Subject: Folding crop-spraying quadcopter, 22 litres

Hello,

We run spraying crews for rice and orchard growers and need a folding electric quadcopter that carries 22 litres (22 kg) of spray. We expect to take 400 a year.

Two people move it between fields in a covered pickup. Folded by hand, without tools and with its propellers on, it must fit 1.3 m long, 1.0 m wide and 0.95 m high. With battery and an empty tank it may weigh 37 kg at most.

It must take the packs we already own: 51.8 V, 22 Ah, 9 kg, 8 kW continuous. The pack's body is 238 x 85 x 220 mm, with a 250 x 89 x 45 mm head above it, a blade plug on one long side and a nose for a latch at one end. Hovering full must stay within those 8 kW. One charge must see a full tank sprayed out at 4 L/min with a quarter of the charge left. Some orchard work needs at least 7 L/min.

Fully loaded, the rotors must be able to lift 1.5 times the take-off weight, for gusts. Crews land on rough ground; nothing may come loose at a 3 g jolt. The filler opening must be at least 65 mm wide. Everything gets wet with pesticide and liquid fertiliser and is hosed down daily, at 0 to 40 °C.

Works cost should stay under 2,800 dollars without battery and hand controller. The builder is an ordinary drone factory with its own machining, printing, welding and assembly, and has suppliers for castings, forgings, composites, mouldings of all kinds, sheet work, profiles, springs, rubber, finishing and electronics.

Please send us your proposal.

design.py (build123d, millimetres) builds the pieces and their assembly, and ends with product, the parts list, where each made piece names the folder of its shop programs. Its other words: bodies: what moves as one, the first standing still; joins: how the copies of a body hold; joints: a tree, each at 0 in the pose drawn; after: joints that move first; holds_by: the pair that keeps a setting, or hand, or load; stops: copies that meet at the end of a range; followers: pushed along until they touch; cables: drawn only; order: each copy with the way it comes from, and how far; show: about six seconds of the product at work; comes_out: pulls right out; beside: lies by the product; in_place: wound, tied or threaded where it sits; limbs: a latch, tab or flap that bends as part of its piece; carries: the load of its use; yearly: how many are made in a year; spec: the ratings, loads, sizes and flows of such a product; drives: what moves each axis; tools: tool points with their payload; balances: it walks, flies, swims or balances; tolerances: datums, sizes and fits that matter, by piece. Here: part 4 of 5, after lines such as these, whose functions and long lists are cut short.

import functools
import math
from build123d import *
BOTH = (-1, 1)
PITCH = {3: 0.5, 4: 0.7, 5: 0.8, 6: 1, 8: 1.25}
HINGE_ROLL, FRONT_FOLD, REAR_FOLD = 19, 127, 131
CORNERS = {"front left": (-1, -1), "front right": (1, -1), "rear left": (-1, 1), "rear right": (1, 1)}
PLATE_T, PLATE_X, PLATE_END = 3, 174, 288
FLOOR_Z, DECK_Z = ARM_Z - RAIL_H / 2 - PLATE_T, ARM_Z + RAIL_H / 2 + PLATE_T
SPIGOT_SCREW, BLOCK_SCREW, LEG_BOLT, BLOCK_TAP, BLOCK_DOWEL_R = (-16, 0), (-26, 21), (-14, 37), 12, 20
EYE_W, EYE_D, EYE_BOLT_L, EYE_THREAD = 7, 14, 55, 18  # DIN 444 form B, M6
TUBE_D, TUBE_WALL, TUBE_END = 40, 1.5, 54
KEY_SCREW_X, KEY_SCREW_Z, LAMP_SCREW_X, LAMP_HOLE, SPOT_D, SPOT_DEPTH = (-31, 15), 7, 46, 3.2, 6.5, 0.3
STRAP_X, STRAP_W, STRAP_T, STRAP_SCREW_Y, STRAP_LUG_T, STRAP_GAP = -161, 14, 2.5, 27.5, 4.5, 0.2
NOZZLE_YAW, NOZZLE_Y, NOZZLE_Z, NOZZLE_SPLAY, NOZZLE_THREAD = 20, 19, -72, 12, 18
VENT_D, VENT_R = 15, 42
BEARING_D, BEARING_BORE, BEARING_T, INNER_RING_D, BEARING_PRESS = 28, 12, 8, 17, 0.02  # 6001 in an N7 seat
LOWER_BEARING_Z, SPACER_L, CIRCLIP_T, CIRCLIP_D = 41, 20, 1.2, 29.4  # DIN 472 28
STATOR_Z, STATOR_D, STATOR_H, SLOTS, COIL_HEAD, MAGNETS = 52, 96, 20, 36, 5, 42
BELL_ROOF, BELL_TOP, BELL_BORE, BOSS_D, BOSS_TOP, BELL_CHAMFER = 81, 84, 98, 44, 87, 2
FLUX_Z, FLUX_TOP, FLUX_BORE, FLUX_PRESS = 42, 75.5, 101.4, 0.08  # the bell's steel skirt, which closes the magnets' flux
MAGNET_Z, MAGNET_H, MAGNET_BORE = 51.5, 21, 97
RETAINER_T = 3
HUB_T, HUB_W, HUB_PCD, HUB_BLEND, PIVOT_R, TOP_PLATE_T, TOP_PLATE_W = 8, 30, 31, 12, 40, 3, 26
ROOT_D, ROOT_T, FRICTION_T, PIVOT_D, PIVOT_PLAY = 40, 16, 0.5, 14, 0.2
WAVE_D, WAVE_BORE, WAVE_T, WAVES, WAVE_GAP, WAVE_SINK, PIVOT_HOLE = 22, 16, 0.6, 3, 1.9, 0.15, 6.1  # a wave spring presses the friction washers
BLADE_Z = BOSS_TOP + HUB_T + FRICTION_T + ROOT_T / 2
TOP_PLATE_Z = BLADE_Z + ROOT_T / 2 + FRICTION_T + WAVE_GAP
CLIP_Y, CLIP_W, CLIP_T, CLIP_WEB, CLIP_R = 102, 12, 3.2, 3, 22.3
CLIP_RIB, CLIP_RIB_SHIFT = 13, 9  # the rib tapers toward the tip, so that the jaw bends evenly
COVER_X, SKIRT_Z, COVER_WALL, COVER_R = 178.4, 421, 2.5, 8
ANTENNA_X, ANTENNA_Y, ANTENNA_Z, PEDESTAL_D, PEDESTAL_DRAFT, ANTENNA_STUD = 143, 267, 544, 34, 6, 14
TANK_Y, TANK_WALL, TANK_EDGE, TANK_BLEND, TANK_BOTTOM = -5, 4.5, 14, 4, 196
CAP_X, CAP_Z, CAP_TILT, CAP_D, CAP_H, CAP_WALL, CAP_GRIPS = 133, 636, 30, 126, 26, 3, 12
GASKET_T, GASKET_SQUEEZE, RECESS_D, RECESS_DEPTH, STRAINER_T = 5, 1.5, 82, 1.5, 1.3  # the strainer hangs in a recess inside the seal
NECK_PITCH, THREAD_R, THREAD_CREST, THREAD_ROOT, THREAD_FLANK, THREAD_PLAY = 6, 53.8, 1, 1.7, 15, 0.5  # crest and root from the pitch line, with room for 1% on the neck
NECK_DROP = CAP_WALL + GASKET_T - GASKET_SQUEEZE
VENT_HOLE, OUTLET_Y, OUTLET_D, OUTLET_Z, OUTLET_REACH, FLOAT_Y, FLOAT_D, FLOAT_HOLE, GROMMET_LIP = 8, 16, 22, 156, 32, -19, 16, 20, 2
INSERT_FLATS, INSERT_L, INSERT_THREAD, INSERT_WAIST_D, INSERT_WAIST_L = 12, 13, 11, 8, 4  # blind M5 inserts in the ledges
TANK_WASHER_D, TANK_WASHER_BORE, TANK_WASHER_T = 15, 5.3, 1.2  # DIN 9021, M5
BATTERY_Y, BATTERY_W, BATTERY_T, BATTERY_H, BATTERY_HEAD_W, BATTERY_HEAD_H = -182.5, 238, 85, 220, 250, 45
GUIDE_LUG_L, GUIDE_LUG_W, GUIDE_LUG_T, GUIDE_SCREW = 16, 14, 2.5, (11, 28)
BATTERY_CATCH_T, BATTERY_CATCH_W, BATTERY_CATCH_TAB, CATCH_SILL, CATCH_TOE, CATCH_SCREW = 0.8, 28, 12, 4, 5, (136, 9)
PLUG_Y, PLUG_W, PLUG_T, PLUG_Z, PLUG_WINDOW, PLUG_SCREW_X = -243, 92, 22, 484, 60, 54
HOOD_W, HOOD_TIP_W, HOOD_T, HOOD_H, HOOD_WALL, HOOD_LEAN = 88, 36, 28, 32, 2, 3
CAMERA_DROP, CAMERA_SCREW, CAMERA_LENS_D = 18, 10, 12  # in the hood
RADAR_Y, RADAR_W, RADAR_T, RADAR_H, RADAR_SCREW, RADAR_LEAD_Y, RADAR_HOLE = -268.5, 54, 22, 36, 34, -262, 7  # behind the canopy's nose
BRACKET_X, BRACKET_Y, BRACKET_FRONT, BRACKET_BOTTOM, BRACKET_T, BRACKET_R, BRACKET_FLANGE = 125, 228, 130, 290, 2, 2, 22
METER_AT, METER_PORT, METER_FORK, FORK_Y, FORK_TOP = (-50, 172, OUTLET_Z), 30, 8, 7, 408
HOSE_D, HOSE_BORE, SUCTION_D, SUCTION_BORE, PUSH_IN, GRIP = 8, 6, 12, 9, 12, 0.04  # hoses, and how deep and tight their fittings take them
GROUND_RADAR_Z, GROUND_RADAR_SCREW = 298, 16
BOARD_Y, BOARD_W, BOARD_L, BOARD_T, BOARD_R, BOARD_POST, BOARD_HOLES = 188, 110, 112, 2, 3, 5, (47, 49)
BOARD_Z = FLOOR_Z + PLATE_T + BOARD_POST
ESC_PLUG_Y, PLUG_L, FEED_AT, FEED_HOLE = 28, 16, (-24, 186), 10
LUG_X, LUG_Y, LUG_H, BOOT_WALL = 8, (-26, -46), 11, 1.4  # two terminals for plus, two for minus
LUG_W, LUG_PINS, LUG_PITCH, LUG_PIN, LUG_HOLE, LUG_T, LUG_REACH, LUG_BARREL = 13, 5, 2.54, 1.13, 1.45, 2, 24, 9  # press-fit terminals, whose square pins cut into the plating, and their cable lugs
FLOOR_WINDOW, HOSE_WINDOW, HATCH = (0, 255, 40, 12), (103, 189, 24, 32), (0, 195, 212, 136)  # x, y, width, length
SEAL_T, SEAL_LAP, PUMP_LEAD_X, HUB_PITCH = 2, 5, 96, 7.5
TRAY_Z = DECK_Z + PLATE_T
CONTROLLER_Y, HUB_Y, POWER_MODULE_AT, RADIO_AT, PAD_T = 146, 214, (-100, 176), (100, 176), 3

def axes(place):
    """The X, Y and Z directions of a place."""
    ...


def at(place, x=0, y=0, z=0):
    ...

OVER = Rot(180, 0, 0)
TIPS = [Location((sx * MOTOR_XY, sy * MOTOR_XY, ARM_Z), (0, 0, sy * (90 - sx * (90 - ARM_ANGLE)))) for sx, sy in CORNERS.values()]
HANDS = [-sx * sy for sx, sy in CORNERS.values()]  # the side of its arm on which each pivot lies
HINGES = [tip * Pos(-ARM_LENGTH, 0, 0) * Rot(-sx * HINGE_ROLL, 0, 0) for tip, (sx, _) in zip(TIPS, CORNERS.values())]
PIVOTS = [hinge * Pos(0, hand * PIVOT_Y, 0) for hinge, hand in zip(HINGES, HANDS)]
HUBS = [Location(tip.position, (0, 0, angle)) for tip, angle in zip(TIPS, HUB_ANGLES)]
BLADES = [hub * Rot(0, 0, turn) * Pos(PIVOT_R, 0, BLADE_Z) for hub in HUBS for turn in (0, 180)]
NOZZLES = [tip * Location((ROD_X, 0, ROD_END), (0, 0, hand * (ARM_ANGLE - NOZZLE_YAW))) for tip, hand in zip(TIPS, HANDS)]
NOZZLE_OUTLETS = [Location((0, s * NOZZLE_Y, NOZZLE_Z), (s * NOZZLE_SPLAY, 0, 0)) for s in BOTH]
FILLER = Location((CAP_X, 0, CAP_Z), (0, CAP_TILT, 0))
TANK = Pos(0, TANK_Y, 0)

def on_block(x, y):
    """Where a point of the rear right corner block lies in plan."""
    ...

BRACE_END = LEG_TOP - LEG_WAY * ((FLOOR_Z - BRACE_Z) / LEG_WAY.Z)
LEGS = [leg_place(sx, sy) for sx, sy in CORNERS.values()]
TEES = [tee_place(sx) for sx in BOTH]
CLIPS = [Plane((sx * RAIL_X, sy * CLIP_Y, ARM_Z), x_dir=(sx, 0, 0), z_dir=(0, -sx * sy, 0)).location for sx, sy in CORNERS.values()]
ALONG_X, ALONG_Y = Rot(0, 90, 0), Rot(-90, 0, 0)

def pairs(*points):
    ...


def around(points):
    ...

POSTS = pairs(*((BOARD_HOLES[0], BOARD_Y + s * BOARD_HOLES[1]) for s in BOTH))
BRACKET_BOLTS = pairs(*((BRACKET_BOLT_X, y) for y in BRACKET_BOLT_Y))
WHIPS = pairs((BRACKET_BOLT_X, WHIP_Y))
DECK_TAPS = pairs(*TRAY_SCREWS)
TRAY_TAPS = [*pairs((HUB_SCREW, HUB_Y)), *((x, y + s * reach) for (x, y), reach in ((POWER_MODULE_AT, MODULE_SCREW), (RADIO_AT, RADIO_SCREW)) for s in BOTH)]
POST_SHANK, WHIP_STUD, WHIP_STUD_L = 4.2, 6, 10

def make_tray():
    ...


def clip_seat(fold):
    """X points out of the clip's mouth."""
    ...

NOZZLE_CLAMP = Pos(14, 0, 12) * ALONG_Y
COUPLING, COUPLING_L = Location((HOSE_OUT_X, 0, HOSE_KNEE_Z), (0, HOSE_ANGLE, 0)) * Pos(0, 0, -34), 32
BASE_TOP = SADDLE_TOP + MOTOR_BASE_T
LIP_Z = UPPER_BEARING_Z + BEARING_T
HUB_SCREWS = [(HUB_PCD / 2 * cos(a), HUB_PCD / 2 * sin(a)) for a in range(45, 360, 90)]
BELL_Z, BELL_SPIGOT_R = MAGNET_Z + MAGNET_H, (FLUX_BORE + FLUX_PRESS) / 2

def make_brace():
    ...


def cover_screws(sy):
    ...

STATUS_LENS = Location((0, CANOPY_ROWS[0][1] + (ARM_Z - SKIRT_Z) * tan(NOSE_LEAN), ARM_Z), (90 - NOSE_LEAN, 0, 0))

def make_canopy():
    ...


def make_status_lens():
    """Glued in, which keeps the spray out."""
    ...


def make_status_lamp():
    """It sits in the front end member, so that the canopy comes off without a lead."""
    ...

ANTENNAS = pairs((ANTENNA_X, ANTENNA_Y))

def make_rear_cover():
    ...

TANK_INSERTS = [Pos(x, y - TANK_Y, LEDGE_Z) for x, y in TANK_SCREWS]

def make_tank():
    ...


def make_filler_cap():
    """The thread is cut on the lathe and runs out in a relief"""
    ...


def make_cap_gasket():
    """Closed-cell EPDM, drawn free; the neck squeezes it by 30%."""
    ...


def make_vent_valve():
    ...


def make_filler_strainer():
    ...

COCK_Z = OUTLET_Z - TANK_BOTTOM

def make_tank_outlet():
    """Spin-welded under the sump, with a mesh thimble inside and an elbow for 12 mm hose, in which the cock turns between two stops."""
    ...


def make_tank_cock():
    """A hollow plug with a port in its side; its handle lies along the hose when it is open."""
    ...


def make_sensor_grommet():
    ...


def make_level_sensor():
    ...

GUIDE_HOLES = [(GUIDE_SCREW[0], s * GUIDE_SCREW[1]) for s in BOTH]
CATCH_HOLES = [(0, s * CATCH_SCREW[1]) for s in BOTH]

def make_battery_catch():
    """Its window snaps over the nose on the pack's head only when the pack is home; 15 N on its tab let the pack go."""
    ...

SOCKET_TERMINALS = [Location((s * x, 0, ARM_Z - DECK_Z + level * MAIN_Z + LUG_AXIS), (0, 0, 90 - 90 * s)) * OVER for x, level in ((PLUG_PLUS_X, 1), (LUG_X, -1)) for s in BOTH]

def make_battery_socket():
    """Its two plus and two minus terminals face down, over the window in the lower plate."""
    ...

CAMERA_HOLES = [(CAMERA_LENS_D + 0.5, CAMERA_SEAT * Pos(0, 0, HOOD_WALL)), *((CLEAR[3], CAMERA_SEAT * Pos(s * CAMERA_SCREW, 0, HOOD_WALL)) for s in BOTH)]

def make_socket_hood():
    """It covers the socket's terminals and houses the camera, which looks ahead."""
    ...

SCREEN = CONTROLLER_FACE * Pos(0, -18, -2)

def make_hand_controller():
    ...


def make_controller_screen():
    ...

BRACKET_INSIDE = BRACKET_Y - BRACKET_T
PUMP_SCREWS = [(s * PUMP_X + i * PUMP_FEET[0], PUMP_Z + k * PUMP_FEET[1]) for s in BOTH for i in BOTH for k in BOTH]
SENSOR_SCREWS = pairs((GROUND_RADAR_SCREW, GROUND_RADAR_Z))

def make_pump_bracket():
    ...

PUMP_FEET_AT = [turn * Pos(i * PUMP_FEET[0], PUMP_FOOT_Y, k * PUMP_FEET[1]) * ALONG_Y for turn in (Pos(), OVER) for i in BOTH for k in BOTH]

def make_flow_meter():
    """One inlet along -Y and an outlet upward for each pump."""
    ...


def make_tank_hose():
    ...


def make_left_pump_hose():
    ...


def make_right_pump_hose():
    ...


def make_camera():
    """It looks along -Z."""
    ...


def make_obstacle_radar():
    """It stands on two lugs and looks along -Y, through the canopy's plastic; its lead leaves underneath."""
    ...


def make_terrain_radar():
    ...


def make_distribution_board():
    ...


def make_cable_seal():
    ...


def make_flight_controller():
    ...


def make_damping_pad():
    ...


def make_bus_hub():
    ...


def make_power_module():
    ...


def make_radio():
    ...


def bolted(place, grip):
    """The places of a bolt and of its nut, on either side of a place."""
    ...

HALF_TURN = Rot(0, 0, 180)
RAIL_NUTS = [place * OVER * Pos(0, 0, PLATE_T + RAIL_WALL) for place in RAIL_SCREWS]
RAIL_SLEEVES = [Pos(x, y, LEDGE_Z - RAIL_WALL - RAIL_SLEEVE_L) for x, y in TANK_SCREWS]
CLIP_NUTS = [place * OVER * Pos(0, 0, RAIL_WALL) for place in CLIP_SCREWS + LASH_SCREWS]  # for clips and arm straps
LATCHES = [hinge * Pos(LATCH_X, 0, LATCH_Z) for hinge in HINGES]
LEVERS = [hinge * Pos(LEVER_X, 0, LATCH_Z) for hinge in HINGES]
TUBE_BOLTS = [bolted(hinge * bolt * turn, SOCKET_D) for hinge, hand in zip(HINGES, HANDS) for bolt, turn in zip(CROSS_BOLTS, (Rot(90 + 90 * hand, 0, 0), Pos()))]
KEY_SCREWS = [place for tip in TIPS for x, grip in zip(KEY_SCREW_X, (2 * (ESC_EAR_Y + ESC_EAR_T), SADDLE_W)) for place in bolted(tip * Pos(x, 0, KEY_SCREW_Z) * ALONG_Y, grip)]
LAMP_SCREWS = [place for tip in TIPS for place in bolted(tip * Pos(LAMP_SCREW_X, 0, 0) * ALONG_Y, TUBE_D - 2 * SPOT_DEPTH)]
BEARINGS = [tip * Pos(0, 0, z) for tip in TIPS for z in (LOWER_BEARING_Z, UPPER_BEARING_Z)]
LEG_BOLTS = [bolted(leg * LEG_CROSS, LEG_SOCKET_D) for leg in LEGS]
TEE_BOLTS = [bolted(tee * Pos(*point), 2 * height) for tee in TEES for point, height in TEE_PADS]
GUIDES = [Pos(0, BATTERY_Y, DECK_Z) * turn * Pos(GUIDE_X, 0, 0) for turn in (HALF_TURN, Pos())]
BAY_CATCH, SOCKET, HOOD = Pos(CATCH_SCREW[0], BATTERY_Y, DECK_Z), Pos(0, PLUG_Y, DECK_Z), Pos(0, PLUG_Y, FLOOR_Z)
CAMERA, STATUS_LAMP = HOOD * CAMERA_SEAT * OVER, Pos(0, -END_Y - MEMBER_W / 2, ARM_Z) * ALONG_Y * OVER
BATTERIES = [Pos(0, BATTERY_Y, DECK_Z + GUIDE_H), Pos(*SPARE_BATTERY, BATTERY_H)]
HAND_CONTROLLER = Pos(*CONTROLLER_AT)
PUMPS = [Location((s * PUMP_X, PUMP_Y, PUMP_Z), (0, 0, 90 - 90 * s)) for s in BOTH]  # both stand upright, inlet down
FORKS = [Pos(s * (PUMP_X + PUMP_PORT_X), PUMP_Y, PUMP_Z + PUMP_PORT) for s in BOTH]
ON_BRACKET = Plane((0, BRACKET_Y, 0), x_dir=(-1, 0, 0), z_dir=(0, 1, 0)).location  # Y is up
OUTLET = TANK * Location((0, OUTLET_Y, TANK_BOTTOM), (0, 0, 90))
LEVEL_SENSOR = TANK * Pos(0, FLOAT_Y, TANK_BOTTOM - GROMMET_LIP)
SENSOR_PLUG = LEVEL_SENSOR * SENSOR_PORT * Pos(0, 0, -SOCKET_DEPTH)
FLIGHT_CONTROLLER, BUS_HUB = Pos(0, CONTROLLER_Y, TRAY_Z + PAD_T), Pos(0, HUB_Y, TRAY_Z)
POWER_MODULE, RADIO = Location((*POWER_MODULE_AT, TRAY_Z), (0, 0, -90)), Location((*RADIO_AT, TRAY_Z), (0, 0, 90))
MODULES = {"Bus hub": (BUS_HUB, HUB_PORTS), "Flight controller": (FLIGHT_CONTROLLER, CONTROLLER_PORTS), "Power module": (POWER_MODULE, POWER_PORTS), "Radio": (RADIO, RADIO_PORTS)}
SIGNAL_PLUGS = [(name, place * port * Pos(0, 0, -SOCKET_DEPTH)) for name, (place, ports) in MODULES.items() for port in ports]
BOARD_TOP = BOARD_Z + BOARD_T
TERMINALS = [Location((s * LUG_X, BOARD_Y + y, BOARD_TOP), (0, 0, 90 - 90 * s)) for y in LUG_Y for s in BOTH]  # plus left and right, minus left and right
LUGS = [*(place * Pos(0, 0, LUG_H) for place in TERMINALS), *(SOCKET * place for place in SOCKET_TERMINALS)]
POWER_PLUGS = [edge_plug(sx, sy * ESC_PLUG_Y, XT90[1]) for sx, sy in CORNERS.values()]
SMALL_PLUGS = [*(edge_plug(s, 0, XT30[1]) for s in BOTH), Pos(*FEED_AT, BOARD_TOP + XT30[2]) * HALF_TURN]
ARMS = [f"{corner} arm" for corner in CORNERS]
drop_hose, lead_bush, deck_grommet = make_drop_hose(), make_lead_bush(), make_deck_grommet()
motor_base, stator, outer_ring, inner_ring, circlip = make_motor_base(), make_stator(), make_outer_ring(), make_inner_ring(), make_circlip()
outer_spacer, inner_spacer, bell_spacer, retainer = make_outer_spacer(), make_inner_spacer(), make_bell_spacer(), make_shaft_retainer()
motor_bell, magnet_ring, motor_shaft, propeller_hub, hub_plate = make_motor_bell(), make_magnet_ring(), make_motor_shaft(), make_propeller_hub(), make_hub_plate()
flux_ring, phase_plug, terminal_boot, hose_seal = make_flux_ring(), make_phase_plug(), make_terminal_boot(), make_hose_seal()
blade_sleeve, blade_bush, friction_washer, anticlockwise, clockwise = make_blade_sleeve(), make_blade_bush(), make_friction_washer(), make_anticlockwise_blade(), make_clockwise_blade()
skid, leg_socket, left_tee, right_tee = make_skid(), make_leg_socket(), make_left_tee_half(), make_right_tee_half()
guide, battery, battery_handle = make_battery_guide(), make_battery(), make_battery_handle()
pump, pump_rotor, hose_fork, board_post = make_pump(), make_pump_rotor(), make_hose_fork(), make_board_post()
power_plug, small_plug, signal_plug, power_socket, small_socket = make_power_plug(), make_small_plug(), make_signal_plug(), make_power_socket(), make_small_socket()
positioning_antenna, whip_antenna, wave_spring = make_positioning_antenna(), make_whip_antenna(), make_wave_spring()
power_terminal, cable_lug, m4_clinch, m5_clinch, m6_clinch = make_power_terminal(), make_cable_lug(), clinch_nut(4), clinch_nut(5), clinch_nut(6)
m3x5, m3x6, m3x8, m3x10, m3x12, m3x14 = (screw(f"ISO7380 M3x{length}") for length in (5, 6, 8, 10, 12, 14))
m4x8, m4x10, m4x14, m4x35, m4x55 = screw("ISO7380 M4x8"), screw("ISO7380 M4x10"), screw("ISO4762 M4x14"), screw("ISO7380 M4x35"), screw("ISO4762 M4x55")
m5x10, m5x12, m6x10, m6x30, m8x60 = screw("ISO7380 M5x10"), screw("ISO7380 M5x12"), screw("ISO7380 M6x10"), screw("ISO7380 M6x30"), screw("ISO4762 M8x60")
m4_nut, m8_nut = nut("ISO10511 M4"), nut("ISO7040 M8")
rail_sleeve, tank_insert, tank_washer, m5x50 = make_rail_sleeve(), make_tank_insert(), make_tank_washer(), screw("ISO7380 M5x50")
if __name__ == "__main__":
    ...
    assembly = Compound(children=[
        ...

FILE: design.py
        *[tip * Pos(-VENT_R, 0, BASE_TOP) * lead_bush for tip in TIPS],  # Lead bush
        *[tip * Pos(0, 0, STATOR_Z) * stator for tip in TIPS],  # Stator
        *[place * outer_ring for place in BEARINGS],  # Outer ring
        *[place * inner_ring for place in BEARINGS],  # Inner ring
        *[tip * Pos(0, 0, LOWER_BEARING_Z + BEARING_T) * outer_spacer for tip in TIPS],  # Outer spacer
        *[tip * Pos(0, 0, LOWER_BEARING_Z + BEARING_T) * inner_spacer for tip in TIPS],  # Inner spacer
        *[tip * Pos(0, 0, LOWER_BEARING_Z - CIRCLIP_T) * circlip for tip in TIPS],  # Circlip
        *[tip * Pos(0, 0, LIP_Z) * bell_spacer for tip in TIPS],  # Bell spacer
        *[tip * Pos(0, 0, LOWER_BEARING_Z - RETAINER_T) * retainer for tip in TIPS],  # Shaft retainer
        *[tip * Pos(0, 0, LOWER_BEARING_Z - RETAINER_T) * OVER * m5x12 for tip in TIPS],  # Retainer screw
        *[hub * motor_bell for hub in HUBS],  # Motor bell
        *[hub * flux_ring for hub in HUBS],  # Flux ring
        *[hub * Pos(0, 0, MAGNET_Z) * magnet_ring for hub in HUBS],  # Magnet ring
        *[hub * motor_shaft for hub in HUBS],  # Motor shaft
        *[hub * Pos(0, 0, BOSS_TOP) * propeller_hub for hub in HUBS],  # Propeller hub
        *[hub * Pos(x, y, BOSS_TOP + HUB_T) * m4x14 for hub in HUBS for x, y in HUB_SCREWS],  # Hub screw
        *[hub * Pos(0, 0, TOP_PLATE_Z) * hub_plate for hub in HUBS],  # Hub plate
        *[place * Pos(0, 0, -ROOT_T / 2 - FRICTION_T) * blade_sleeve for place in BLADES],  # Blade sleeve
        *[side * friction_washer for place in BLADES for side in bolted(place, ROOT_T)],  # Friction washer
        *[place * Pos(0, 0, ROOT_T / 2 + FRICTION_T - WAVE_SINK) * wave_spring for place in BLADES],  # Wave spring
        *[place * Pos(0, 0, TOP_PLATE_Z + TOP_PLATE_T - BLADE_Z) * m6x30 for place in BLADES],  # Blade screw
        *[place * blade_bush for place in BLADES],  # Blade bush
        *[BLADES[n] * anticlockwise for n in (0, 1, 6, 7)],  # Anticlockwise blade
        *[BLADES[n] * clockwise for n in (2, 3, 4, 5)],  # Clockwise blade
        *[turn * skid for turn in (HALF_TURN, Pos())],  # Skid
        *[leg * leg_socket for leg in LEGS],  # Leg socket
        *[Pos(x, y, DECK_Z) * m8x60 for x, y in around([on_block(*LEG_BOLT)])],  # Socket bolt
        *[place * m4x35 for place, _ in LEG_BOLTS + TEE_BOLTS],  # Leg bolt
        *[place * m4_nut for _, place in LEG_BOLTS + TEE_BOLTS],  # Leg nut
        TEES[1] * Pos(BRACE_END.X, 0, 0) * make_brace(),  # Brace-1
        *[tee * left_tee for tee in TEES],  # Left tee half
        *[tee * right_tee for tee in TEES],  # Right tee half
        Pos() * make_canopy(),  # Canopy-1
        STATUS_LENS * make_status_lens(),  # Status lens-1
        STATUS_LAMP * make_status_lamp(),  # Status lamp-1
        Pos() * make_rear_cover(),  # Rear cover-1
        *[place * m3x6 for sy in BOTH for place in cover_screws(sy)],  # Cover screw
        *[Pos(x, y, ANTENNA_Z) * positioning_antenna for x, y in ANTENNAS],  # Positioning antenna
        *[Pos(x, y, ANTENNA_Z - COVER_WALL) * OVER * m8_nut for x, y in ANTENNAS],  # Antenna nut
        TANK * make_tank(),  # Tank-1
        *[TANK * place * tank_insert for place in TANK_INSERTS],  # Tank insert
        *[place * OVER * tank_washer for place in RAIL_SLEEVES],  # Tank washer
        *[place * OVER * Pos(0, 0, TANK_WASHER_T) * m5x50 for place in RAIL_SLEEVES],  # Tank screw
        TANK * FILLER * make_filler_cap(),  # Filler cap-1
        TANK * FILLER * Pos(0, 0, -CAP_WALL - GASKET_T) * make_cap_gasket(),  # Cap gasket-1
        TANK * FILLER * make_vent_valve(),  # Vent valve-1
        TANK * FILLER * Pos(0, 0, -NECK_DROP - RECESS_DEPTH) * make_filler_strainer(),  # Filler strainer-1
        OUTLET * make_tank_outlet(),  # Tank outlet-1
        OUTLET * Pos(0, 0, COCK_Z) * make_tank_cock(),  # Tank cock-1
        TANK * Pos(0, FLOAT_Y, TANK_BOTTOM) * make_sensor_grommet(),  # Sensor grommet-1
        LEVEL_SENSOR * make_level_sensor(),  # Level sensor-1
        SENSOR_PLUG * signal_plug,  # Sensor plug-1
        *[place * guide for place in GUIDES],  # Battery guide
        *[place * Pos(x, y, GUIDE_LUG_T + 0.04) * m3x6 for place in GUIDES for x, y in GUIDE_HOLES],  # Guide screw
        BAY_CATCH * make_battery_catch(),  # Battery catch-1
        *[BAY_CATCH * Pos(x, y, BATTERY_CATCH_T) * m3x5 for x, y in CATCH_HOLES],  # Catch screw
        SOCKET * make_battery_socket(),  # Battery socket-1
        *[Pos(s * PLUG_SCREW_X, PLUG_Y, DECK_Z + PLATE_T) * m3x6 for s in BOTH],  # Socket screw
        HOOD * make_socket_hood(),  # Socket hood-1
        *[Pos(s * PLUG_SCREW_X, PLUG_Y, FLOOR_Z - HOOD_WALL) * OVER * m3x5 for s in BOTH],  # Hood screw
        *[place * battery for place in BATTERIES],  # Battery
        *[place * Pos(0, 0, BATTERY_HEAD_H - 2) * battery_handle for place in BATTERIES],  # Battery handle
        HAND_CONTROLLER * make_hand_controller(),  # Hand controller-1
        HAND_CONTROLLER * SCREEN * make_controller_screen(),  # Controller screen-1
        Pos() * make_pump_bracket(),  # Pump bracket-1
        *[Pos(x, y, FLOOR_Z - BRACKET_T) * OVER * m4x8 for x, y in BRACKET_BOLTS],  # Bracket screw
        *[Pos(x, y, FLOOR_Z + PLATE_T) * m4_clinch for x, y in BRACKET_BOLTS],  # Bracket nut
        *[place * pump for place in PUMPS],  # Pump
        *[place * pump_rotor for place in PUMPS],  # Pump rotor
        *[Pos(x, BRACKET_Y, z) * ALONG_Y * m3x8 for x, z in PUMP_SCREWS],  # Pump screw
        *[place * hose_fork for place in FORKS],  # Hose fork
        Pos(METER_AT) * make_flow_meter(),  # Flow meter-1
        Pos() * make_tank_hose(),  # Tank hose-1
        Pos() * make_left_pump_hose(),  # Left pump hose-1
        Pos() * make_right_pump_hose(),  # Right pump hose-1
        CAMERA * make_camera(),  # Camera-1
        *[HOOD * place * m3x6 for _, place in CAMERA_HOLES[1:]],  # Camera screw
        Pos(0, RADAR_Y, DECK_Z) * make_obstacle_radar(),  # Obstacle radar-1
        *[Pos(x, y, DECK_Z + 2) * m3x6 for x, y in pairs((RADAR_SCREW, RADAR_LEAD_Y))],  # Radar screw
        ON_BRACKET * Pos(0, GROUND_RADAR_Z, 0) * make_terrain_radar(),  # Terrain radar-1
        *[Pos(x, BRACKET_INSIDE, z) * ALONG_Y * OVER * m3x8 for x, z in SENSOR_SCREWS],  # Sensor screw
        *[Pos(x, y, FLOOR_Z - BRACKET_T) * OVER * whip_antenna for x, y in WHIPS],  # Whip antenna
        *[Pos(x, y, FLOOR_Z + PLATE_T) * m6_clinch for x, y in WHIPS],  # Whip nut
        *[Location((s * HOSE_WINDOW[0], HOSE_WINDOW[1], FLOOR_Z - SEAL_T / 2), (0, 90 - 90 * s, 0)) * Pos(0, 0, -SEAL_T / 2) * hose_seal for s in BOTH],  # Hose seal
        Pos(*FLOOR_WINDOW[:2], FLOOR_Z - SEAL_T) * make_cable_seal(),  # Cable seal-1
        *[Pos(x, y, FLOOR_Z) * board_post for x, y in POSTS],  # Board post
        Pos(0, BOARD_Y, BOARD_Z) * make_distribution_board(),  # Distribution board-1
        *[Pos(x, y, BOARD_TOP) * m3x8 for x, y in POSTS],  # Board screw
        *[place * power_terminal for place in TERMINALS],  # Power terminal
        *[place * cable_lug for place in LUGS],  # Cable lug
        *[place * Pos(0, 0, LUG_T) * m6x10 for place in LUGS],  # Terminal screw
        *[place * terminal_boot for place in LUGS[:4]],  # Terminal boot
        *[place * power_socket for place in POWER_PLUGS],  # Power socket
        *[place * small_socket for place in SMALL_PLUGS],  # Small socket
        *[place * power_plug for place in POWER_PLUGS],  # Power plug
        *[place * small_plug for place in SMALL_PLUGS],  # Small plug
        Pos(0, 0, DECK_Z) * make_tray(),  # Tray-1
        *[Pos(x, y, TRAY_Z) * m3x6 for x, y in DECK_TAPS],  # Tray screw
        *[Pos(x, y, DECK_Z) * OVER * deck_grommet for x, y in WHIPS],  # Deck grommet
        Pos(*FEED_AT, TRAY_Z) * OVER * deck_grommet,  # Tray grommet-1
        Pos(0, CONTROLLER_Y, TRAY_Z) * make_damping_pad(),  # Damping pad-1
        FLIGHT_CONTROLLER * make_flight_controller(),  # Flight controller-1
        BUS_HUB * make_bus_hub(),  # Bus hub-1
        POWER_MODULE * make_power_module(),  # Power module-1
        RADIO * make_radio(),  # Radio-1
        *[Pos(x, y, TRAY_Z + 2) * m3x5 for x, y in TRAY_TAPS],  # Module screw
        *[place * signal_plug for _, place in SIGNAL_PLUGS],  # Signal plug
    ])


# ---------------------------------------------------------------- product

BLACK, BLUE, NYLON, STEEL = "black anodised", "#1f6fc0 paint", "#202022 plastic", "stainless steel"
ALUMINIUM, FILLED_NYLON, SPRING_STRIP = "aluminium 6061-T6", "PA6-GF30", "stainless spring steel 301"
ROTORS, SWING_BOLTS, LOCK_LEVERS, CATCHES, FOLDS, JAWS = ([f"{corner} {word}" for corner in CORNERS] for word in ("rotor", "swing bolt", "lock lever", "lever catch", "fold", "clip jaw"))
BLADE_NAMES = [f"{corner} blade {n}" for corner in CORNERS for n in (1, 2)]
PUMP_NAMES = ["left pump", "right pump"]
OPENED, PARKED, BLADE_FOLD, BLADE_ASIDE, BLADE_LAG, BLADE_LEAD = 50, -10, 90, 20, 117, 133
LEVER_CATCH_BENT, BATTERY_CATCH_BENT, JAW_BENT = 8, 4, 4
FOLD_ANGLES, LEVER_ANGLES, SWING_ANGLES, SWUNG = (FRONT_FOLD, FRONT_FOLD, REAR_FOLD, REAR_FOLD), (111, 111, 138, 138), (43, 43, 110, 110), (37, 37, 60, 60)
BLADE_TURNS = dict(zip(BLADE_NAMES, (BLADE_FOLD * way for way in (1, -1, -1, 1, -1, 1, 1, -1))))  # front blades fold inward, rear ones outward
BLADES_ASIDE = {name: BLADE_TURNS[name] + BLADE_ASIDE * HANDS[n // 2] * (n < 4) for n, name in enumerate(BLADE_NAMES)}  # front blades stand aside while the rear hinges swing over them
ROTOR_WAYS = [-hand for hand in HANDS]


def copies(name, count, first=0):
    return [f"{name}-{n + 1}" for n in range(first, first + count)]


def of(k, *names):
    """The copies that belong to corner k; a name with a number has that many at each corner."""
    counted = [name if isinstance(name, tuple) else (name, 1) for name in names]
    return [copy for name, each in counted for copy in copies(name, each, k * each)]


def handed(k, name):
    return f"{'Left' if HANDS[k] > 0 else 'Right'}-hand {name}-{k // 2 + 1}"


def tube_of(k):
    return f"{'Right' if k % 2 else 'Left'} arm tube-{k // 2 + 1}"


def clip_of(k):
    return f"{'Rear' if k > 1 else 'Front'} clip-{k % 2 + 1}"


def blades_of(k):
    return copies("Clockwise blade" if HANDS[k] > 0 else "Anticlockwise blade", 2, k // 2 * 2)


def made(name, material, finish, **more):
    return {name: {"folder": name.lower().replace(" ", "_").replace("-", "_"), "material": material, "finish": finish, **more}}


def bought(name, what, finish, material, grams, **more):
    return {name: {"bought": what, "finish": finish, "material": material, "grams": grams, **more}}


def standard(what, finish, *names):
    return {name: {"bought": what, "finish": finish} for name in names}


def thread(d, start, end, male=False, pitch=None):
    return {"male": male, "d": d, "pitch": pitch or PITCH[d], "from": list(start), "to": list(end)}


def sensor_threads(reach):
    return [thread(3, (s * reach, 0, 0), (s * reach, 0, 8)) for s in BOTH]


def put(names, way=None, travel=None):
    names = [names] if isinstance(names, str) else names
    return {"put": names, **({"from": list(way), "travel": travel} if way else {})}


def each(names, places, travel):
    """Each copy comes along the Z of its place."""
    return [put(name, axes(place)[2], travel) for name, place in zip(names, places)]


def group(name, steps, way, travel):
    return [{"group": name, "steps": steps}, put("@" + name, way, travel)]


def moulded_round(blade, bush):
    return group(blade.lower().replace("-", " "), [put(bush), put(blade, ABOVE, 20)], ABOVE, 15)


ABOVE, BELOW, FRONT, BACK = (0, 0, 1), (0, 0, -1), (0, -1, 0), (0, 1, 0)


def hinge_steps(k):
    along, across, _ = axes(HINGES[k])
    steps = [put(handed(k, "base")), put(of(k, "Hinge dowel"), -along, 45), put(of(k, "Swing bolt"), -axes(HINGES[k])[2], 30), put(of(k, "Latch pin"), across, 30), put(of(k, "Latch clip"), -axes(HINGES[k])[2], 15)]
    return group(f"hinge {k + 1}", steps, along, 50)


def motor_steps(k):
    lower, upper = ([f"{ring}-{2 * k + n}" for ring in ("Outer ring", "Inner ring")] for n in (1, 2))
    bell = [put(of(k, "Motor bell")), put(of(k, "Motor shaft"), ABOVE, 60), put(of(k, "Flux ring"), BELOW, 40), put(of(k, "Magnet ring"), BELOW, 40), put(of(k, "Bell spacer"), BELOW, 45)]
    return [put(of(k, "Motor base")), put(upper, BELOW, 55), put(of(k, "Outer spacer"), BELOW, 45), put(of(k, "Inner spacer"), BELOW, 45), put(lower, BELOW, 25),
            put(of(k, "Circlip"), BELOW, 15), put(of(k, "Lead bush"), ABOVE, 15), put(of(k, "Stator"), ABOVE, 40), *group(f"bell {k + 1}", bell, ABOVE, 50),
            put(of(k, "Shaft retainer"), BELOW, 15), put(of(k, "Retainer screw"), BELOW, 25)]


def arm_steps(k):
    """The arm's leads and hose are drawn through its tube before the cross bolts go in."""
    along, (_, across, up) = axes(TIPS[k])[0], axes(HINGES[k])
    side_bolt, top_bolt = ([f"Tube {word}-{2 * k + n}" for word in ("bolt", "nut")] for n in (1, 2))
    keys, lamp = of(k, ("Key screw", 4)), [put(of(k, "Lamp", "Lamp lens")), put(of(k, "Lamp plug"), -along, 15)]
    steps = [put(handed(k, "socket")), *each(of(k, ("Hinge bush", 2)), bolted(PIVOTS[k], 0), 30), put(tube_of(k), along, 100),
             put(of(k, "Motor saddle"), ABOVE, 30), *each(keys[2:], KEY_SCREWS[4 * k + 2:], 16), put(of(k, ("Motor dowel", 2)), ABOVE, 10), *group(f"motor {k + 1}", motor_steps(k), ABOVE, 10),
             put(of(k, "Clamp cap"), BELOW, 30), put(of(k, ("Clamp screw", 4)), BELOW, 60),
             {"put": of(k, "Speed controller"), "path": [[0, 0, 4], list(along * -40), [0, 0, 30]]}, *each(keys[:2], KEY_SCREWS[4 * k:], 16),
             put(of(k, "Controller strap"), BELOW, 30), put(of(k, ("Strap screw", 2)), BELOW, 15),
             {"put": of(k, "Phase plug"), "path": [list(along * 11), list(axes(TIPS[k])[1] * 60)]},
             *group(f"lamp {k + 1}", lamp, along, 20), *each(of(k, ("Lamp screw", 2)), LAMP_SCREWS[2 * k:], 12),
             put(of(k, "Rod foot"), BELOW, 10), put(of(k, ("Foot screw", 2)), BELOW, 15), put(of(k, "Rod sleeve"), BELOW, 25), put(of(k, "Drop rod"), BELOW, 30),
             put(of(k, "Nozzle body"), BELOW, 25), put(of(k, "Nozzle screw"), axes(NOZZLES[k])[1], 12),
             *each(of(k, ("Nozzle cap", 2)), [NOZZLES[k] * outlet * OVER for outlet in NOZZLE_OUTLETS], 15),
             {"put": of(k, "Drop hose"), "in_place": "threaded"}, put(of(k, "Hose coupling"), axes(TIPS[k] * COUPLING)[2], PUSH_IN + 2),
             *each(top_bolt, TUBE_BOLTS[2 * k + 1], 60)]
    lever = [put(of(k, "Lock lever")), put(of(k, "Lever pin"), across, 30)]
    return [*group(f"arm {k + 1}", steps, along, 50), put(of(k, "Hinge pin"), up, 60), put(of(k, "Pin clip"), -along, 20),
            {"group": f"lever {k + 1}", "steps": lever}, {"put": [f"@lever {k + 1}"], "path": [list(along * 30), list(up * -40)]},
            {"put": of(k, "Stop nut"), "path": [list(along * 14), list(up * -40)]}, put(of(k, "Lever catch"), across * HANDS[k], 20), *each(side_bolt, TUBE_BOLTS[2 * k], 60)]


def propeller_steps(k):
    washers = of(k, ("Friction washer", 4))
    return [put(of(k, "Propeller hub"), ABOVE, 10), put(of(k, ("Hub screw", 4)), ABOVE, 20), put(of(k, ("Blade sleeve", 2)), ABOVE, 10), put(washers[1::2], ABOVE, 15),
            *(step for blade, bush in zip(blades_of(k), of(k, ("Blade bush", 2))) for step in moulded_round(blade, bush)), put(washers[::2], ABOVE, 10), put(of(k, ("Wave spring", 2)), ABOVE, 10),
            put(of(k, "Hub plate"), ABOVE, 10), put(of(k, ("Blade screw", 2)), ABOVE, 25)]


NUTS_IN_RAILS = [*zip(copies("Rail nut", 24), RAIL_NUTS), *zip(copies("Clip nut", 16), CLIP_NUTS)]
NUTS_IN_FLOOR = [*copies("Bracket nut", 4), *copies("Whip nut", 2)]


def rail_steps(n):
    nuts = [(name, place) for name, place in NUTS_IN_RAILS if (place.position.X > 0) == n]
    inward = (30 - 60 * n, 0, 0)
    return [put(f"Side rail-{n + 1}"), *({"put": [name], "path": [list(axes(place)[2] * 3), list(inward)]} for name, place in nuts)]


def gear_steps():
    steps = [put("Brace-1")]
    for n, tee in enumerate(TEES):
        square, bolts = axes(tee)[2], TEE_BOLTS[2 * n:2 * n + 2]
        leg = [put(f"Skid-{n + 1}")]
        for k in (n, n + 2):
            leg += [put(of(k, "Leg socket"), axes(LEGS[k])[2], 35), *each(of(k, "Leg bolt", "Leg nut"), LEG_BOLTS[k], 40)]
        steps += [put(f"Right tee half-{n + 1}", -square, 20), *group(f"skid {n + 1}", leg, square, 20), put(f"Left tee half-{n + 1}", square, 20),
                  put(copies("Leg bolt", 2, 4 + 2 * n), square, 40), put(copies("Leg nut", 2, 4 + 2 * n), -square, 10)]
    return steps


def bracket_steps():
    steps = [put("Pump bracket-1"), put("Terrain radar-1", BACK, 10), put(copies("Sensor screw", 2), FRONT, 12)]
    for n in (1, 2):
        steps += [put([f"Pump-{n}", f"Pump rotor-{n}"], FRONT, 110), put(f"Hose fork-{n}", ABOVE, 12)]
    return [*steps, put(copies("Pump screw", 8), BACK, 12)]


TANK_STEPS = [put(copies("Tank insert", 4)), put("Tank-1", ABOVE, 20), put(["Tank outlet-1", "Tank cock-1"], BELOW, 30), put("Sensor grommet-1", BELOW, 30), put("Level sensor-1", BELOW, 50), put("Filler strainer-1", axes(FILLER)[2], 80),
              {"group": "cap", "steps": [put("Filler cap-1"), put("Cap gasket-1", -axes(FILLER)[2], 30), put("Vent valve-1", axes(FILLER)[2], 12)]},
              {**put("@cap", axes(FILLER)[2], 25), "lead": NECK_PITCH, "at": list(at(TANK * FILLER))}]
HOOD_STEPS = [put("Socket hood-1"), {"put": ["Camera-1"], "path": [list(axes(CAMERA)[2] * 4.5), [0, 0, 30]]}, put(copies("Camera screw", 2), -axes(CAMERA)[2], 10)]
SOCKET_STEPS = [step for n in (4, 6) for step in ({"put": copies("Cable lug", 2, n), "path": [[0, 0, -1], [0, 40, 0]]}, put(copies("Terminal screw", 2, n), BELOW, 50))]
COVER_STEPS = [put("Rear cover-1"), put(copies("Positioning antenna", 2), ABOVE, 15), put(copies("Antenna nut", 2), BELOW, 130)]
TRAY_STEPS = [put("Tray-1"), put(["Tray grommet-1", "Damping pad-1"], ABOVE, 10), put([f"{name}-1" for name in MODULES], ABOVE, 30), put(copies("Module screw", 6), ABOVE, 30)]
SUCTION_HOSES = {"Tank hose-1": "Tank outlet-1", "Left pump hose-1": "Pump-1", "Right pump hose-1": "Pump-2"}
SEALS = [*copies("Hose seal", 2), "Cable seal-1"]
BOARD_SOCKETS, BOARD_PLUGS = ([*copies(f"Power {word}", 4), *copies(f"Small {word}", 3)] for word in ("socket", "plug"))
ROTOR_PARTS = ("Motor bell", "Flux ring", "Magnet ring", "Motor shaft", ("Inner ring", 2), "Inner spacer", "Bell spacer", "Shaft retainer", "Retainer screw", "Propeller hub", ("Hub screw", 4),
               "Hub plate", ("Blade sleeve", 2), ("Friction washer", 4), ("Wave spring", 2), ("Blade screw", 2))
ARM_PARTS = (("Hinge bush", 2), ("Tube bolt", 2), ("Tube nut", 2), "Motor saddle", "Clamp cap", ("Clamp screw", 4), ("Key screw", 4), "Speed controller", "Controller strap",
             ("Strap screw", 2), "Lamp", "Lamp lens", ("Lamp screw", 2), "Rod foot", ("Foot screw", 2), "Rod sleeve", "Drop rod", "Nozzle body", "Nozzle screw", ("Nozzle cap", 2), "Hose coupling",
             "Drop hose", "Motor base", "Lead bush", "Stator", ("Outer ring", 2), "Outer spacer", "Circlip", "Lever catch", ("Motor dowel", 2), "Phase plug", "Lamp plug")
PUMP_UNIT, BATTERY_UNIT, LAMP_UNIT = "diaphragm pump with brushless motor and driver, 51.8 V 60 W, 5 L/min, FKM, inlet below, feet on both flanks", "14S lithium-polymer pack 51.8 V 22 Ah with protection board, fuse, thermistor and switch", "LED arm lamp 12 V 1 W"

SUCTION_HOSE, GROMMET, OUTLET_UNIT = "polyurethane hose 12 x 9", "grommet for a 10 hole", "spin-weld tank outlet with filter and stop cock, for 12 hose"
SIGNAL_PLUG = ("keyed signal plug", "white plastic", "PA6", 0.5)
MOTOR_UNIT, CONTROLLER_UNIT = "frameless brushless motor 96 x 20, 36 slots, 42 magnets, 100 rpm/V, 51.8 V, 58 A continuous, 4500 W peak", "hand controller with screen and its own cell"


def fold_after(k):
    return {ROTORS[k]: PARKED, CATCHES[k]: LEVER_CATCH_BENT, LOCK_LEVERS[k]: OPENED, SWING_BOLTS[k]: SWUNG[k], **{name: BLADES_ASIDE[name] for name in BLADE_NAMES[2 * k:2 * k + 2]}}


def corner_joints(k):
    _, across, up = (list(way) for way in axes(HINGES[k]))
    latch, rotor, lock = list(LATCHES[k].position), list(at(TIPS[k], z=STATOR_Z)), [f"Lock lever-{k + 1}", handed(k, "socket")]
    before = {**fold_after(k), **({FOLDS[k - 2]: FRONT_FOLD, **fold_after(k - 2)} if k > 1 else {})}
    return [{"name": FOLDS[k], "type": "hinge", "on": "frame", "moves": ARMS[k], "at": list(PIVOTS[k].position), "axis": [HANDS[k] * value for value in up], "range": [0, FOLD_ANGLES[k]],
             "after": before, "holds_by": lock},  # when folded, its clip and its strap hold it instead
            {"name": SWING_BOLTS[k], "type": "hinge", "on": "frame", "moves": SWING_BOLTS[k], "at": latch, "axis": across, "range": [0, SWING_ANGLES[k]],
             "after": {CATCHES[k]: LEVER_CATCH_BENT, LOCK_LEVERS[k]: OPENED}, "holds_by": lock},
            {"name": LOCK_LEVERS[k], "type": "hinge", "on": SWING_BOLTS[k], "moves": LOCK_LEVERS[k], "at": list(LEVERS[k].position), "axis": across, "range": [0, LEVER_ANGLES[k]],
             "after": {CATCHES[k]: LEVER_CATCH_BENT}, "holds_by": of(k, "Lever catch", "Lock lever")},
            {"name": ROTORS[k], "type": "hinge", "on": ARMS[k], "moves": ROTORS[k], "at": rotor, "axis": [0, 0, ROTOR_WAYS[k]]},
            *({"name": BLADE_NAMES[n], "type": "hinge", "on": ROTORS[k], "moves": BLADE_NAMES[n], "at": list(BLADES[n].position), "axis": [0, 0, 1], "range": [-BLADE_LEAD, BLADE_LAG] if HANDS[k] > 0 else [-BLADE_LAG, BLADE_LEAD],
               "holds_by": [f"Friction washer-{2 * n + 1}", f"Blade bush-{n + 1}"]} for n in (2 * k, 2 * k + 1))]


def catch_limb(name, copy, place, corners, root, bent):
    """The leg bends toward its +X, from that height to its tip."""
    leg, (_, tip) = corners[1][0], corners[-1]
    way = math.copysign(1, tip)
    low, high = sorted((way * root, tip + way))
    return {"name": name, "of": copy, "box": [[leg - 20, -20, low], [leg + 20, 20, high]], "at": list(at(place, leg, 0, way * root)), "axis": list(axes(place)[1] * way), "range": [0, bent]}


def jaw_limb(k):
    """The clip's sprung jaw, from where it leaves the stalk."""
    x, y, _ = clip_seat(FOLD_ANGLES[k]).position
    far = 2 * CLIP_R
    return {"name": JAWS[k], "of": clip_of(k), "box": [[x - far, y, -CLIP_W], [x + far, y + far, CLIP_W]], "at": list(at(CLIPS[k], x - CLIP_R - CLIP_RIB, y)), "axis": list(axes(CLIPS[k])[2]), "range": [0, JAW_BENT]}


def corner_joins(k):
    socket, tube = handed(k, "socket"), tube_of(k)
    own = [("Stator", "Motor base", "glue"), ("Magnet ring", "Flux ring", "glue"), ("Flux ring", "Motor bell", "press"), ("Motor shaft", "Motor bell", "press"), ("Rod foot", "Rod sleeve", "glue"),
           ("Drop rod", "Rod sleeve", "glue"), ("Nozzle body", "Drop rod", "clamp"), ("Circlip", "Motor base", "snap"), ("Lead bush", "Motor base", "press"),
           ("Flux ring", "Motor bell", "glue"),  # pressed home wet with anaerobic retaining compound for 175 C, on bare, primed faces; it carries the torque in the cold
           ("Lamp lens", "Lamp", "glue"),
           ("Phase plug", "Speed controller", "press"), ("Lamp plug", "Lamp", "press"),  # each has a latch
           ("Drop hose", "Nozzle body", "press"), ("Drop hose", "Hose coupling", "press")]  # push-in ports, with a toothed collet and an O-ring
    return [*([*of(k, one, other), how] for one, other, how in own), [tube, socket, "glue"], [*of(k, "Controller strap"), tube, "clamp"],
            *([*pair, "overmould"] for pair in zip(blades_of(k), of(k, ("Blade bush", 2)))),
            [*of(k, "Hinge dowel"), handed(k, "base"), "press"], *([dowel, *of(k, "Motor saddle"), "press"] for dowel in of(k, ("Motor dowel", 2))),
            *([bush, socket, "press"] for bush in of(k, ("Hinge bush", 2))), *([outer, *of(k, "Motor base"), "press"] for outer in of(k, ("Outer ring", 2)))]


product = {
    "name": "22-litre folding crop-spraying quadcopter",
    "yearly": 400,
    "pieces": {
        **made("Side rail", ALUMINIUM, BLACK), **made("Cross member", ALUMINIUM, BLACK), **made("End member", ALUMINIUM, BLACK),
        **made("Front plate", ALUMINIUM, BLACK), **made("Rear floor", ALUMINIUM, BLACK), **made("Deck", ALUMINIUM, BLACK), **made("Tray", ALUMINIUM, BLACK), **made("Corner block", ALUMINIUM, BLACK),
        **made("Left-hand base", ALUMINIUM, BLACK), **made("Right-hand base", ALUMINIUM, BLACK), **made("Left-hand socket", ALUMINIUM, BLACK), **made("Right-hand socket", ALUMINIUM, BLACK),
        **made("Hinge pin", "stainless steel 303", STEEL), **made("Latch pin", "stainless steel 303", STEEL),
        **made("Lock lever", "aluminium 7075-T6", BLACK), **made("Lever pin", "stainless steel 303", STEEL),
        **made("Lever catch", SPRING_STRIP, STEEL, flexible=True), **made("Battery catch", SPRING_STRIP, STEEL, flexible=True),
        **made("Front clip", "PA6", NYLON), **made("Rear clip", "PA6", NYLON),
        **made("Motor saddle", ALUMINIUM, BLACK), **made("Clamp cap", ALUMINIUM, BLACK), **made("Controller strap", FILLED_NYLON, NYLON),
        **made("Rod foot", FILLED_NYLON, NYLON), **made("Rod sleeve", "rubber CR", "black rubber"), **made("Drop rod", ALUMINIUM, BLACK),
        **made("Motor base", ALUMINIUM, BLACK), **made("Motor bell", ALUMINIUM, BLACK), **made("Flux ring", "mild steel S235", "black paint"), **made("Motor shaft", "stainless steel 303", STEEL),
        **made("Outer spacer", ALUMINIUM, "aluminium"), **made("Inner spacer", ALUMINIUM, "aluminium"), **made("Bell spacer", ALUMINIUM, "aluminium"), **made("Shaft retainer", "stainless steel 303", STEEL),
        **made("Propeller hub", "aluminium 7075-T6", BLACK), **made("Hub plate", ALUMINIUM, BLACK), **made("Blade sleeve", "stainless steel 303", STEEL), **made("Blade bush", ALUMINIUM, BLACK),
        **made("Anticlockwise blade", FILLED_NYLON, "#2a2c30 plastic"), **made("Clockwise blade", FILLED_NYLON, "#2a2c30 plastic"),
        **made("Skid", ALUMINIUM, BLACK), **made("Leg socket", ALUMINIUM, BLACK), **made("Brace", ALUMINIUM, BLACK),
        **made("Left tee half", FILLED_NYLON, NYLON), **made("Right tee half", FILLED_NYLON, NYLON),
        **made("Canopy", "ABS", BLUE), **made("Rear cover", "ABS", BLUE), **made("Cap gasket", "foam", "black rubber"),
        **made("Tank", "HDPE", "#f1eeea plastic"), **made("Filler cap", "PP", NYLON),
        **made("Battery guide", FILLED_NYLON, NYLON), **made("Socket hood", FILLED_NYLON, NYLON), **made("Pump bracket", "aluminium 5052-H32", BLACK),
        **made("Distribution board", "FR4", "green plastic"), **made("Hose seal", "rubber EPDM", "black rubber"), **made("Cable seal", "rubber EPDM", "black rubber"),
        **made("Rail sleeve", ALUMINIUM, BLACK),
        **bought("Left arm tube", "carbon tube 40 x 37, cut and drilled, left", "#19191b plastic", "carbon fibre", 170),
        **bought("Right arm tube", "carbon tube 40 x 37, cut and drilled, right", "#19191b plastic", "carbon fibre", 170),
        **bought("Hinge bush", "flanged plain bush 6 x 8 x 10, 80 MPa", NYLON, "PA6-GF30", 0.4),
        **bought("Arm strap", "webbing strap 25 x 350 with cam buckle, 1 kN, on a stainless two-hole footman loop", NYLON, "PP", 35),
        **bought("Swing bolt", "DIN 444 B eye bolt M6 x 55, A2-70", STEEL, "stainless steel 304", 17, threads=[thread(6, (0, 0, EYE_BOLT_L), (0, 0, EYE_BOLT_L - EYE_THREAD), True)]),
        **bought("Stop nut", "DIN 6926 nylon-insert flange nut M6", STEEL, "stainless steel 304", 4, threads=[thread(6, (0, 0, 0), (0, 0, 7))]),
        **bought("Stator", MOTOR_UNIT, "copper", "electrical steel M270-35A", 620), **bought("Magnet ring", MOTOR_UNIT, "nickel", "NdFeB", 98),
        **bought("Circlip", "DIN 472 circlip 28", "blackened steel", "spring steel", 1.8, flexible=True),
        **bought("Wave spring", "nested wave spring 22 x 16, two turns, 3.4 free, 70 N/mm", STEEL, "spring steel", 0.7, flexible=True),
        **bought("Friction washer", "acetal thrust washer 14 x 26 x 0.5", NYLON, "acetal (POM)", 0.3),
        **bought("Speed controller", "potted brushless speed controller 14S, 80 A, 150 A peak, with a three-pole socket for 6 mm bullets and a 12 V lamp output", BLACK, "aluminium", 330,
                 threads=[thread(3, (STRAP_X, s * STRAP_SCREW_Y, STRAP_GAP / 2), (STRAP_X, s * STRAP_SCREW_Y, 10)) for s in BOTH]),
        **bought("Lamp", LAMP_UNIT, NYLON, "PC", 22, threads=[thread(3, (0, s * 18.4, LAMP_SCREW_X - TUBE_END), (0, s * 12.4, LAMP_SCREW_X - TUBE_END)) for s in BOTH]),
        **bought("Lamp lens", LAMP_UNIT, "clear", "PC", 12),
        **bought("Nozzle body", "twin nozzle body with anti-drip valve, for a 16 rod and 8 hose", NYLON, "acetal (POM)", 70,
                 threads=[thread(3, at(NOZZLE_CLAMP, z=-0.6), at(NOZZLE_CLAMP, z=-8)), *(thread(NOZZLE_THREAD, at(outlet, z=-12), at(outlet), True, 2) for outlet in NOZZLE_OUTLETS)]),
        **bought("Nozzle cap", "nozzle cap with a 110 degree flat-fan tip, 1 L/min", "#12b07a plastic", "acetal (POM)", 6, threads=[thread(NOZZLE_THREAD, (0, 0, 0), (0, 0, -12), False, 2)]),
        **bought("Hose coupling", "push-in hose coupling 8", NYLON, "acetal (POM)", 5),
        **bought("Drop hose", "polyurethane hose 8 x 6", "clear", "TPU", 3, tube=HOSE_D),
        **bought("Tank hose", SUCTION_HOSE, "clear", "TPU", 8, tube=SUCTION_D),
        **bought("Left pump hose", SUCTION_HOSE, "clear", "TPU", 9, tube=SUCTION_D), **bought("Right pump hose", SUCTION_HOSE, "clear", "TPU", 13, tube=SUCTION_D),
        **bought("Lead bush", "rubber cable bush for a 15 hole", "black rubber", "rubber EPDM", 0.6),
        **bought("Deck grommet", GROMMET, "black rubber", "rubber EPDM", 1), **bought("Tray grommet", GROMMET, "black rubber", "rubber EPDM", 1),
        **bought("Sensor grommet", "sealing grommet for a 20 hole", "black rubber", "rubber FKM", 3),
        **bought("Positioning antenna", "helical satellite positioning antenna with an M8 stud", NYLON, "ABS", 30, threads=[thread(8, (0, 0, -ANTENNA_STUD), (0, 0, 0), True, 1.25)]),
        **bought("Whip antenna", "2.4 GHz whip antenna with an M6 stud", NYLON, "TPU", 14, threads=[thread(WHIP_STUD, (0, 0, -WHIP_STUD_L), (0, 0, 0), True)]),
        **bought("Vent valve", "push-in rubber vent valve 8", "black rubber", "rubber FKM", 1),
        **bought("Filler strainer", "filler strainer basket 80", "white plastic", "PP", 20),
        **bought("Tank outlet", OUTLET_UNIT, NYLON, "HDPE", 28), **bought("Tank cock", OUTLET_UNIT, NYLON, "acetal (POM)", 5),
        **bought("Tank insert", "blind hexagon insert M5 for rotational moulding, 12 x 13", "brass", "brass", 9.5, threads=[thread(5, (0, 0, 0), (0, 0, INSERT_THREAD))]),
        **bought("Tank washer", "DIN 9021 large washer M5, A2", STEEL, "stainless steel 304", 1.5),
        **bought("Level sensor", "push-in float switch with a dry reed contact, to 50 V", NYLON, "PP", 12),
        **bought("Battery socket", "anti-spark blade socket 60 V 400 A, with four M6 terminals", NYLON, "PA6-GF30", 170, threads=[thread(6, at(place), at(place, z=0.5 - LUG_H)) for place in SOCKET_TERMINALS]),
        **bought("Battery", BATTERY_UNIT, "#8f8d8b paint", "aluminium", 8960), **bought("Battery handle", BATTERY_UNIT, "black rubber", "TPU", 40),
        **bought("Hand controller", CONTROLLER_UNIT, NYLON, "ABS", 800), **bought("Controller screen", CONTROLLER_UNIT, "#0b0d18 paint", "glass", 50),
        **bought("Pump", PUMP_UNIT, NYLON, "PA6-GF30", 390, threads=[thread(3, at(foot), at(foot, z=-8)) for foot in PUMP_FEET_AT]),
        **bought("Pump rotor", PUMP_UNIT, "steel", "steel", 120),
        **bought("Hose fork", "plug-in Y fitting, 12 to two 8 hoses", NYLON, "acetal (POM)", 7),
        **bought("Flow meter", "in-line flow meter 5 to 24 V, 1 to 10 L/min, for 12 hose", NYLON, "PP", 60),
        **bought("Camera", "sealed live-view camera 12 V 2 W", NYLON, "ABS", 14, threads=sensor_threads(CAMERA_SCREW)),
        **bought("Status lamp", "push-in panel lamp 8, LED 12 V 0.3 W", NYLON, "PC", 2), **bought("Status lens", "panel lens for an 8 hole", "clear", "PC", 0.3),
        **bought("Obstacle radar", "millimetre-wave obstacle radar 12 V 3 W, 25 m", NYLON, "PC", 60),
        **bought("Terrain radar", "millimetre-wave terrain radar 12 V 2 W", NYLON, "PC", 100, threads=sensor_threads(GROUND_RADAR_SCREW)),
        **bought("Flight controller", "cased flight controller 5 V 4 W, with positioning receiver", "#3a3d42 paint", "aluminium", 90),
        **bought("Damping pad", "self-adhesive foam pad 68 x 40 x 3", "grey rubber", "foam", 1),
        **bought("Bus hub", "CAN and PWM hub, 12 ports, 12 V", NYLON, "ABS", 55),
        **bought("Power module", "power module 60 V in, 12 V 4 A and 5 V 3 A out", "#3a3d42 paint", "aluminium", 60),
        **bought("Radio", "fan-cooled radio and video link 12 V 8 W", "#3a3d42 paint", "aluminium", 110),
        **bought("Power plug", "XT90 plug", "yellow plastic", "PA6", 8), **bought("Small plug", "XT30 plug", "yellow plastic", "PA6", 2),
        **bought("Power socket", "XT90 board socket", "yellow plastic", "PA6", 9), **bought("Small socket", "XT30 board socket", "yellow plastic", "PA6", 2),
        **bought("Power terminal", "press-fit terminal M6, 25 pins, 240 A", "nickel", "brass", 11, threads=[thread(6, (0, 0, LUG_H), (0, 0, 0.5))]),
        **bought("Cable lug", "sleeved crimp lug 16 mm2, M6", "nickel", "copper", 7), **bought("Terminal boot", "rubber boot for an M6 terminal and its lug", "black rubber", "rubber EPDM", 3),
        **bought("Phase plug", "keyed three-pole plug with 6 mm bullet contacts, 60 A, 130 A peak", "yellow plastic", "PA6", 14),
        **bought("Signal plug", *SIGNAL_PLUG), **bought("Lamp plug", *SIGNAL_PLUG), **bought("Sensor plug", *SIGNAL_PLUG),
        **standard("BEARING 6001", "steel", "Outer ring", "Inner ring"), **standard("DIN6799 5", STEEL, "Pin clip", "Latch clip"), **standard("ISO2338 3x10", STEEL, "Hinge dowel", "Motor dowel"),
        **standard("CLINCH M4", STEEL, "Clip nut", "Bracket nut"), **standard("CLINCH M5", STEEL, "Rail nut"), **standard("CLINCH M6", STEEL, "Whip nut"), **standard("STANDOFF M3x8", STEEL, "Board post"),
        **standard("ISO7380 M3x5", STEEL, "Module screw", "Hood screw", "Catch screw"), **standard("ISO7380 M3x6", STEEL, "Cover screw", "Tray screw", "Guide screw", "Socket screw", "Camera screw", "Radar screw"),
        **standard("ISO7380 M3x8", STEEL, "Lamp screw", "Pump screw", "Sensor screw", "Board screw"),
        **standard("ISO7380 M3x10", STEEL, "Strap screw", "Foot screw"), **standard("ISO7380 M3x12", STEEL, "Nozzle screw"), **standard("ISO7380 M3x14", STEEL, "Key screw"),
        **standard("ISO7380 M4x8", STEEL, "Bracket screw", "Anchor screw"), **standard("ISO7380 M4x10", STEEL, "Clip screw"),
        **standard("ISO4762 M4x14", STEEL, "Hub screw"), **standard("ISO7380 M4x35", STEEL, "Leg bolt"), **standard("ISO4762 M4x55", STEEL, "Member bolt", "Tube bolt", "Clamp screw"),
        **standard("ISO7380 M5x10", STEEL, "Rail screw"), **standard("ISO7380 M5x12", STEEL, "Block screw", "Retainer screw"),
        **standard("ISO7380 M6x10", STEEL, "Terminal screw"), **standard("ISO4762 M8x60", STEEL, "Socket bolt"),
        **standard("ISO7380 M6x30", STEEL, "Blade screw"),  # class A4-80
        **standard("ISO7380 M5x50", STEEL, "Tank screw"),  # tightened to 2 N m
        **standard("ISO10511 M4", STEEL, "Member nut", "Tube nut", "Leg nut"), **standard("ISO7040 M8", STEEL, "Antenna nut"),
    },
    "tolerances": {
        "Motor bell": {"features": [{"at": [BELL_SPIGOT_R, 0, FLUX_TOP - 1], "size": "js7"}]},
        "Flux ring": {"features": [{"at": [FLUX_BORE / 2, 0, FLUX_TOP - 1], "size": "JS7"}]},
    },
    "bodies": {
        "frame": ["Rear floor-1"],
        **{ARMS[k]: [handed(k, "socket"), tube_of(k), *of(k, *ARM_PARTS)] for k in range(4)},
        **{ROTORS[k]: of(k, *ROTOR_PARTS) for k in range(4)},
        **{name: [blades_of(n // 2)[n % 2], f"Blade bush-{n + 1}"] for n, name in enumerate(BLADE_NAMES)},
        **{SWING_BOLTS[k]: of(k, "Swing bolt", "Lever pin", "Stop nut") for k in range(4)},
        **{LOCK_LEVERS[k]: of(k, "Lock lever") for k in range(4)},
        **{name: of(n, "Pump rotor") for n, name in enumerate(PUMP_NAMES)},
        "battery": ["Battery-1", "Battery handle-1"],
        "filler cap": ["Filler cap-1", "Cap gasket-1", "Vent valve-1"],
        "tank cock": ["Tank cock-1"],
    },
    # Each screw that goes into metal without a nylon-insert nut is set with thread locker, which isn't listed
    "joins": [
        *(join for k in range(4) for join in corner_joins(k)),
        *([name, f"Side rail-{1 + (place.position.X > 0)}", "press"] for name, place in NUTS_IN_RAILS),  # self-clinching, drawn size on size
        *([name, "Rear floor-1", "press"] for name in [*copies("Board post", 4), *NUTS_IN_FLOOR]),  # self-clinching, drawn size on size
        *(["Tank-1", insert, "overmould"] for insert in copies("Tank insert", 4)),
        *([sleeve, f"Side rail-{1 + n % 2}", "glue"] for n, sleeve in enumerate(copies("Rail sleeve", 4))),  # epoxy, which only keeps it in while its screw is out
        ["Tank outlet-1", "Tank-1", "weld"], ["Sensor grommet-1", "Tank-1", "snap"], ["Level sensor-1", "Sensor grommet-1", "press"], ["Filler strainer-1", "Tank-1", "rests"],
        ["Cap gasket-1", "Filler cap-1", "press"], ["Vent valve-1", "Filler cap-1", "snap"],
        *([*of(n, "Hose fork", "Pump"), "press"] for n in range(2)),  # a push-in port, which holds by a toothed collet and seals by an O-ring
        *([hose, end, "press"] for hose, source in SUCTION_HOSES.items() for end in (source, "Flow meter-1")),  # push-in ports likewise
        *([socket, "Distribution board-1", "solder"] for socket in BOARD_SOCKETS), *([terminal, "Distribution board-1", "press"] for terminal in copies("Power terminal", 4)),
        *([*of(n, "Terminal boot", "Power terminal"), "press"] for n in range(4)), *([seal, "Rear floor-1", "glue"] for seal in SEALS),
        ["Status lamp-1", "End member-1", "press"], ["Status lens-1", "Canopy-1", "glue"], ["Sensor plug-1", "Level sensor-1", "press"],
        *([*pair, "press"] for pair in zip(BOARD_PLUGS, BOARD_SOCKETS)),  # their sprung contacts grip, not their housings
        *([name, "Deck-1", "snap"] for name in copies("Deck grommet", 2)), ["Tray grommet-1", "Tray-1", "snap"],
        ["Damping pad-1", "Tray-1", "glue"], ["Flight controller-1", "Damping pad-1", "glue"],
        *([f"Signal plug-{n + 1}", f"{name}-1", "press"] for n, (name, _) in enumerate(SIGNAL_PLUGS)),  # each has a latch
    ],
    "joints": [
        *(joint for k in range(4) for joint in corner_joints(k)),
        *({"name": name, "type": "hinge", "on": "frame", "moves": name, "at": list(place.position), "axis": [1, 0, 0]} for name, place in zip(PUMP_NAMES, PUMPS)),
        {"name": "battery", "type": "slide", "on": "frame", "moves": "battery", "at": list(BATTERIES[0].position), "axis": [0, 0, 1], "range": [0, BATTERY_H], "comes_out": True,
         "after": {"battery catch": BATTERY_CATCH_BENT}, "holds_by": "hand"},
        {"name": "tank cock", "type": "hinge", "on": "frame", "moves": "tank cock", "at": list(at(OUTLET, z=COCK_Z)), "axis": [0, 0, 1], "range": [0, 90], "holds_by": ["Tank cock-1", "Tank outlet-1"]},
        {"name": "filler cap", "type": "screw", "on": "frame", "moves": "filler cap", "at": list(at(TANK * FILLER)), "axis": list(axes(FILLER)[2]), "pitch": NECK_PITCH,
         "range": [0, 360 * 2], "comes_out": True},
    ],
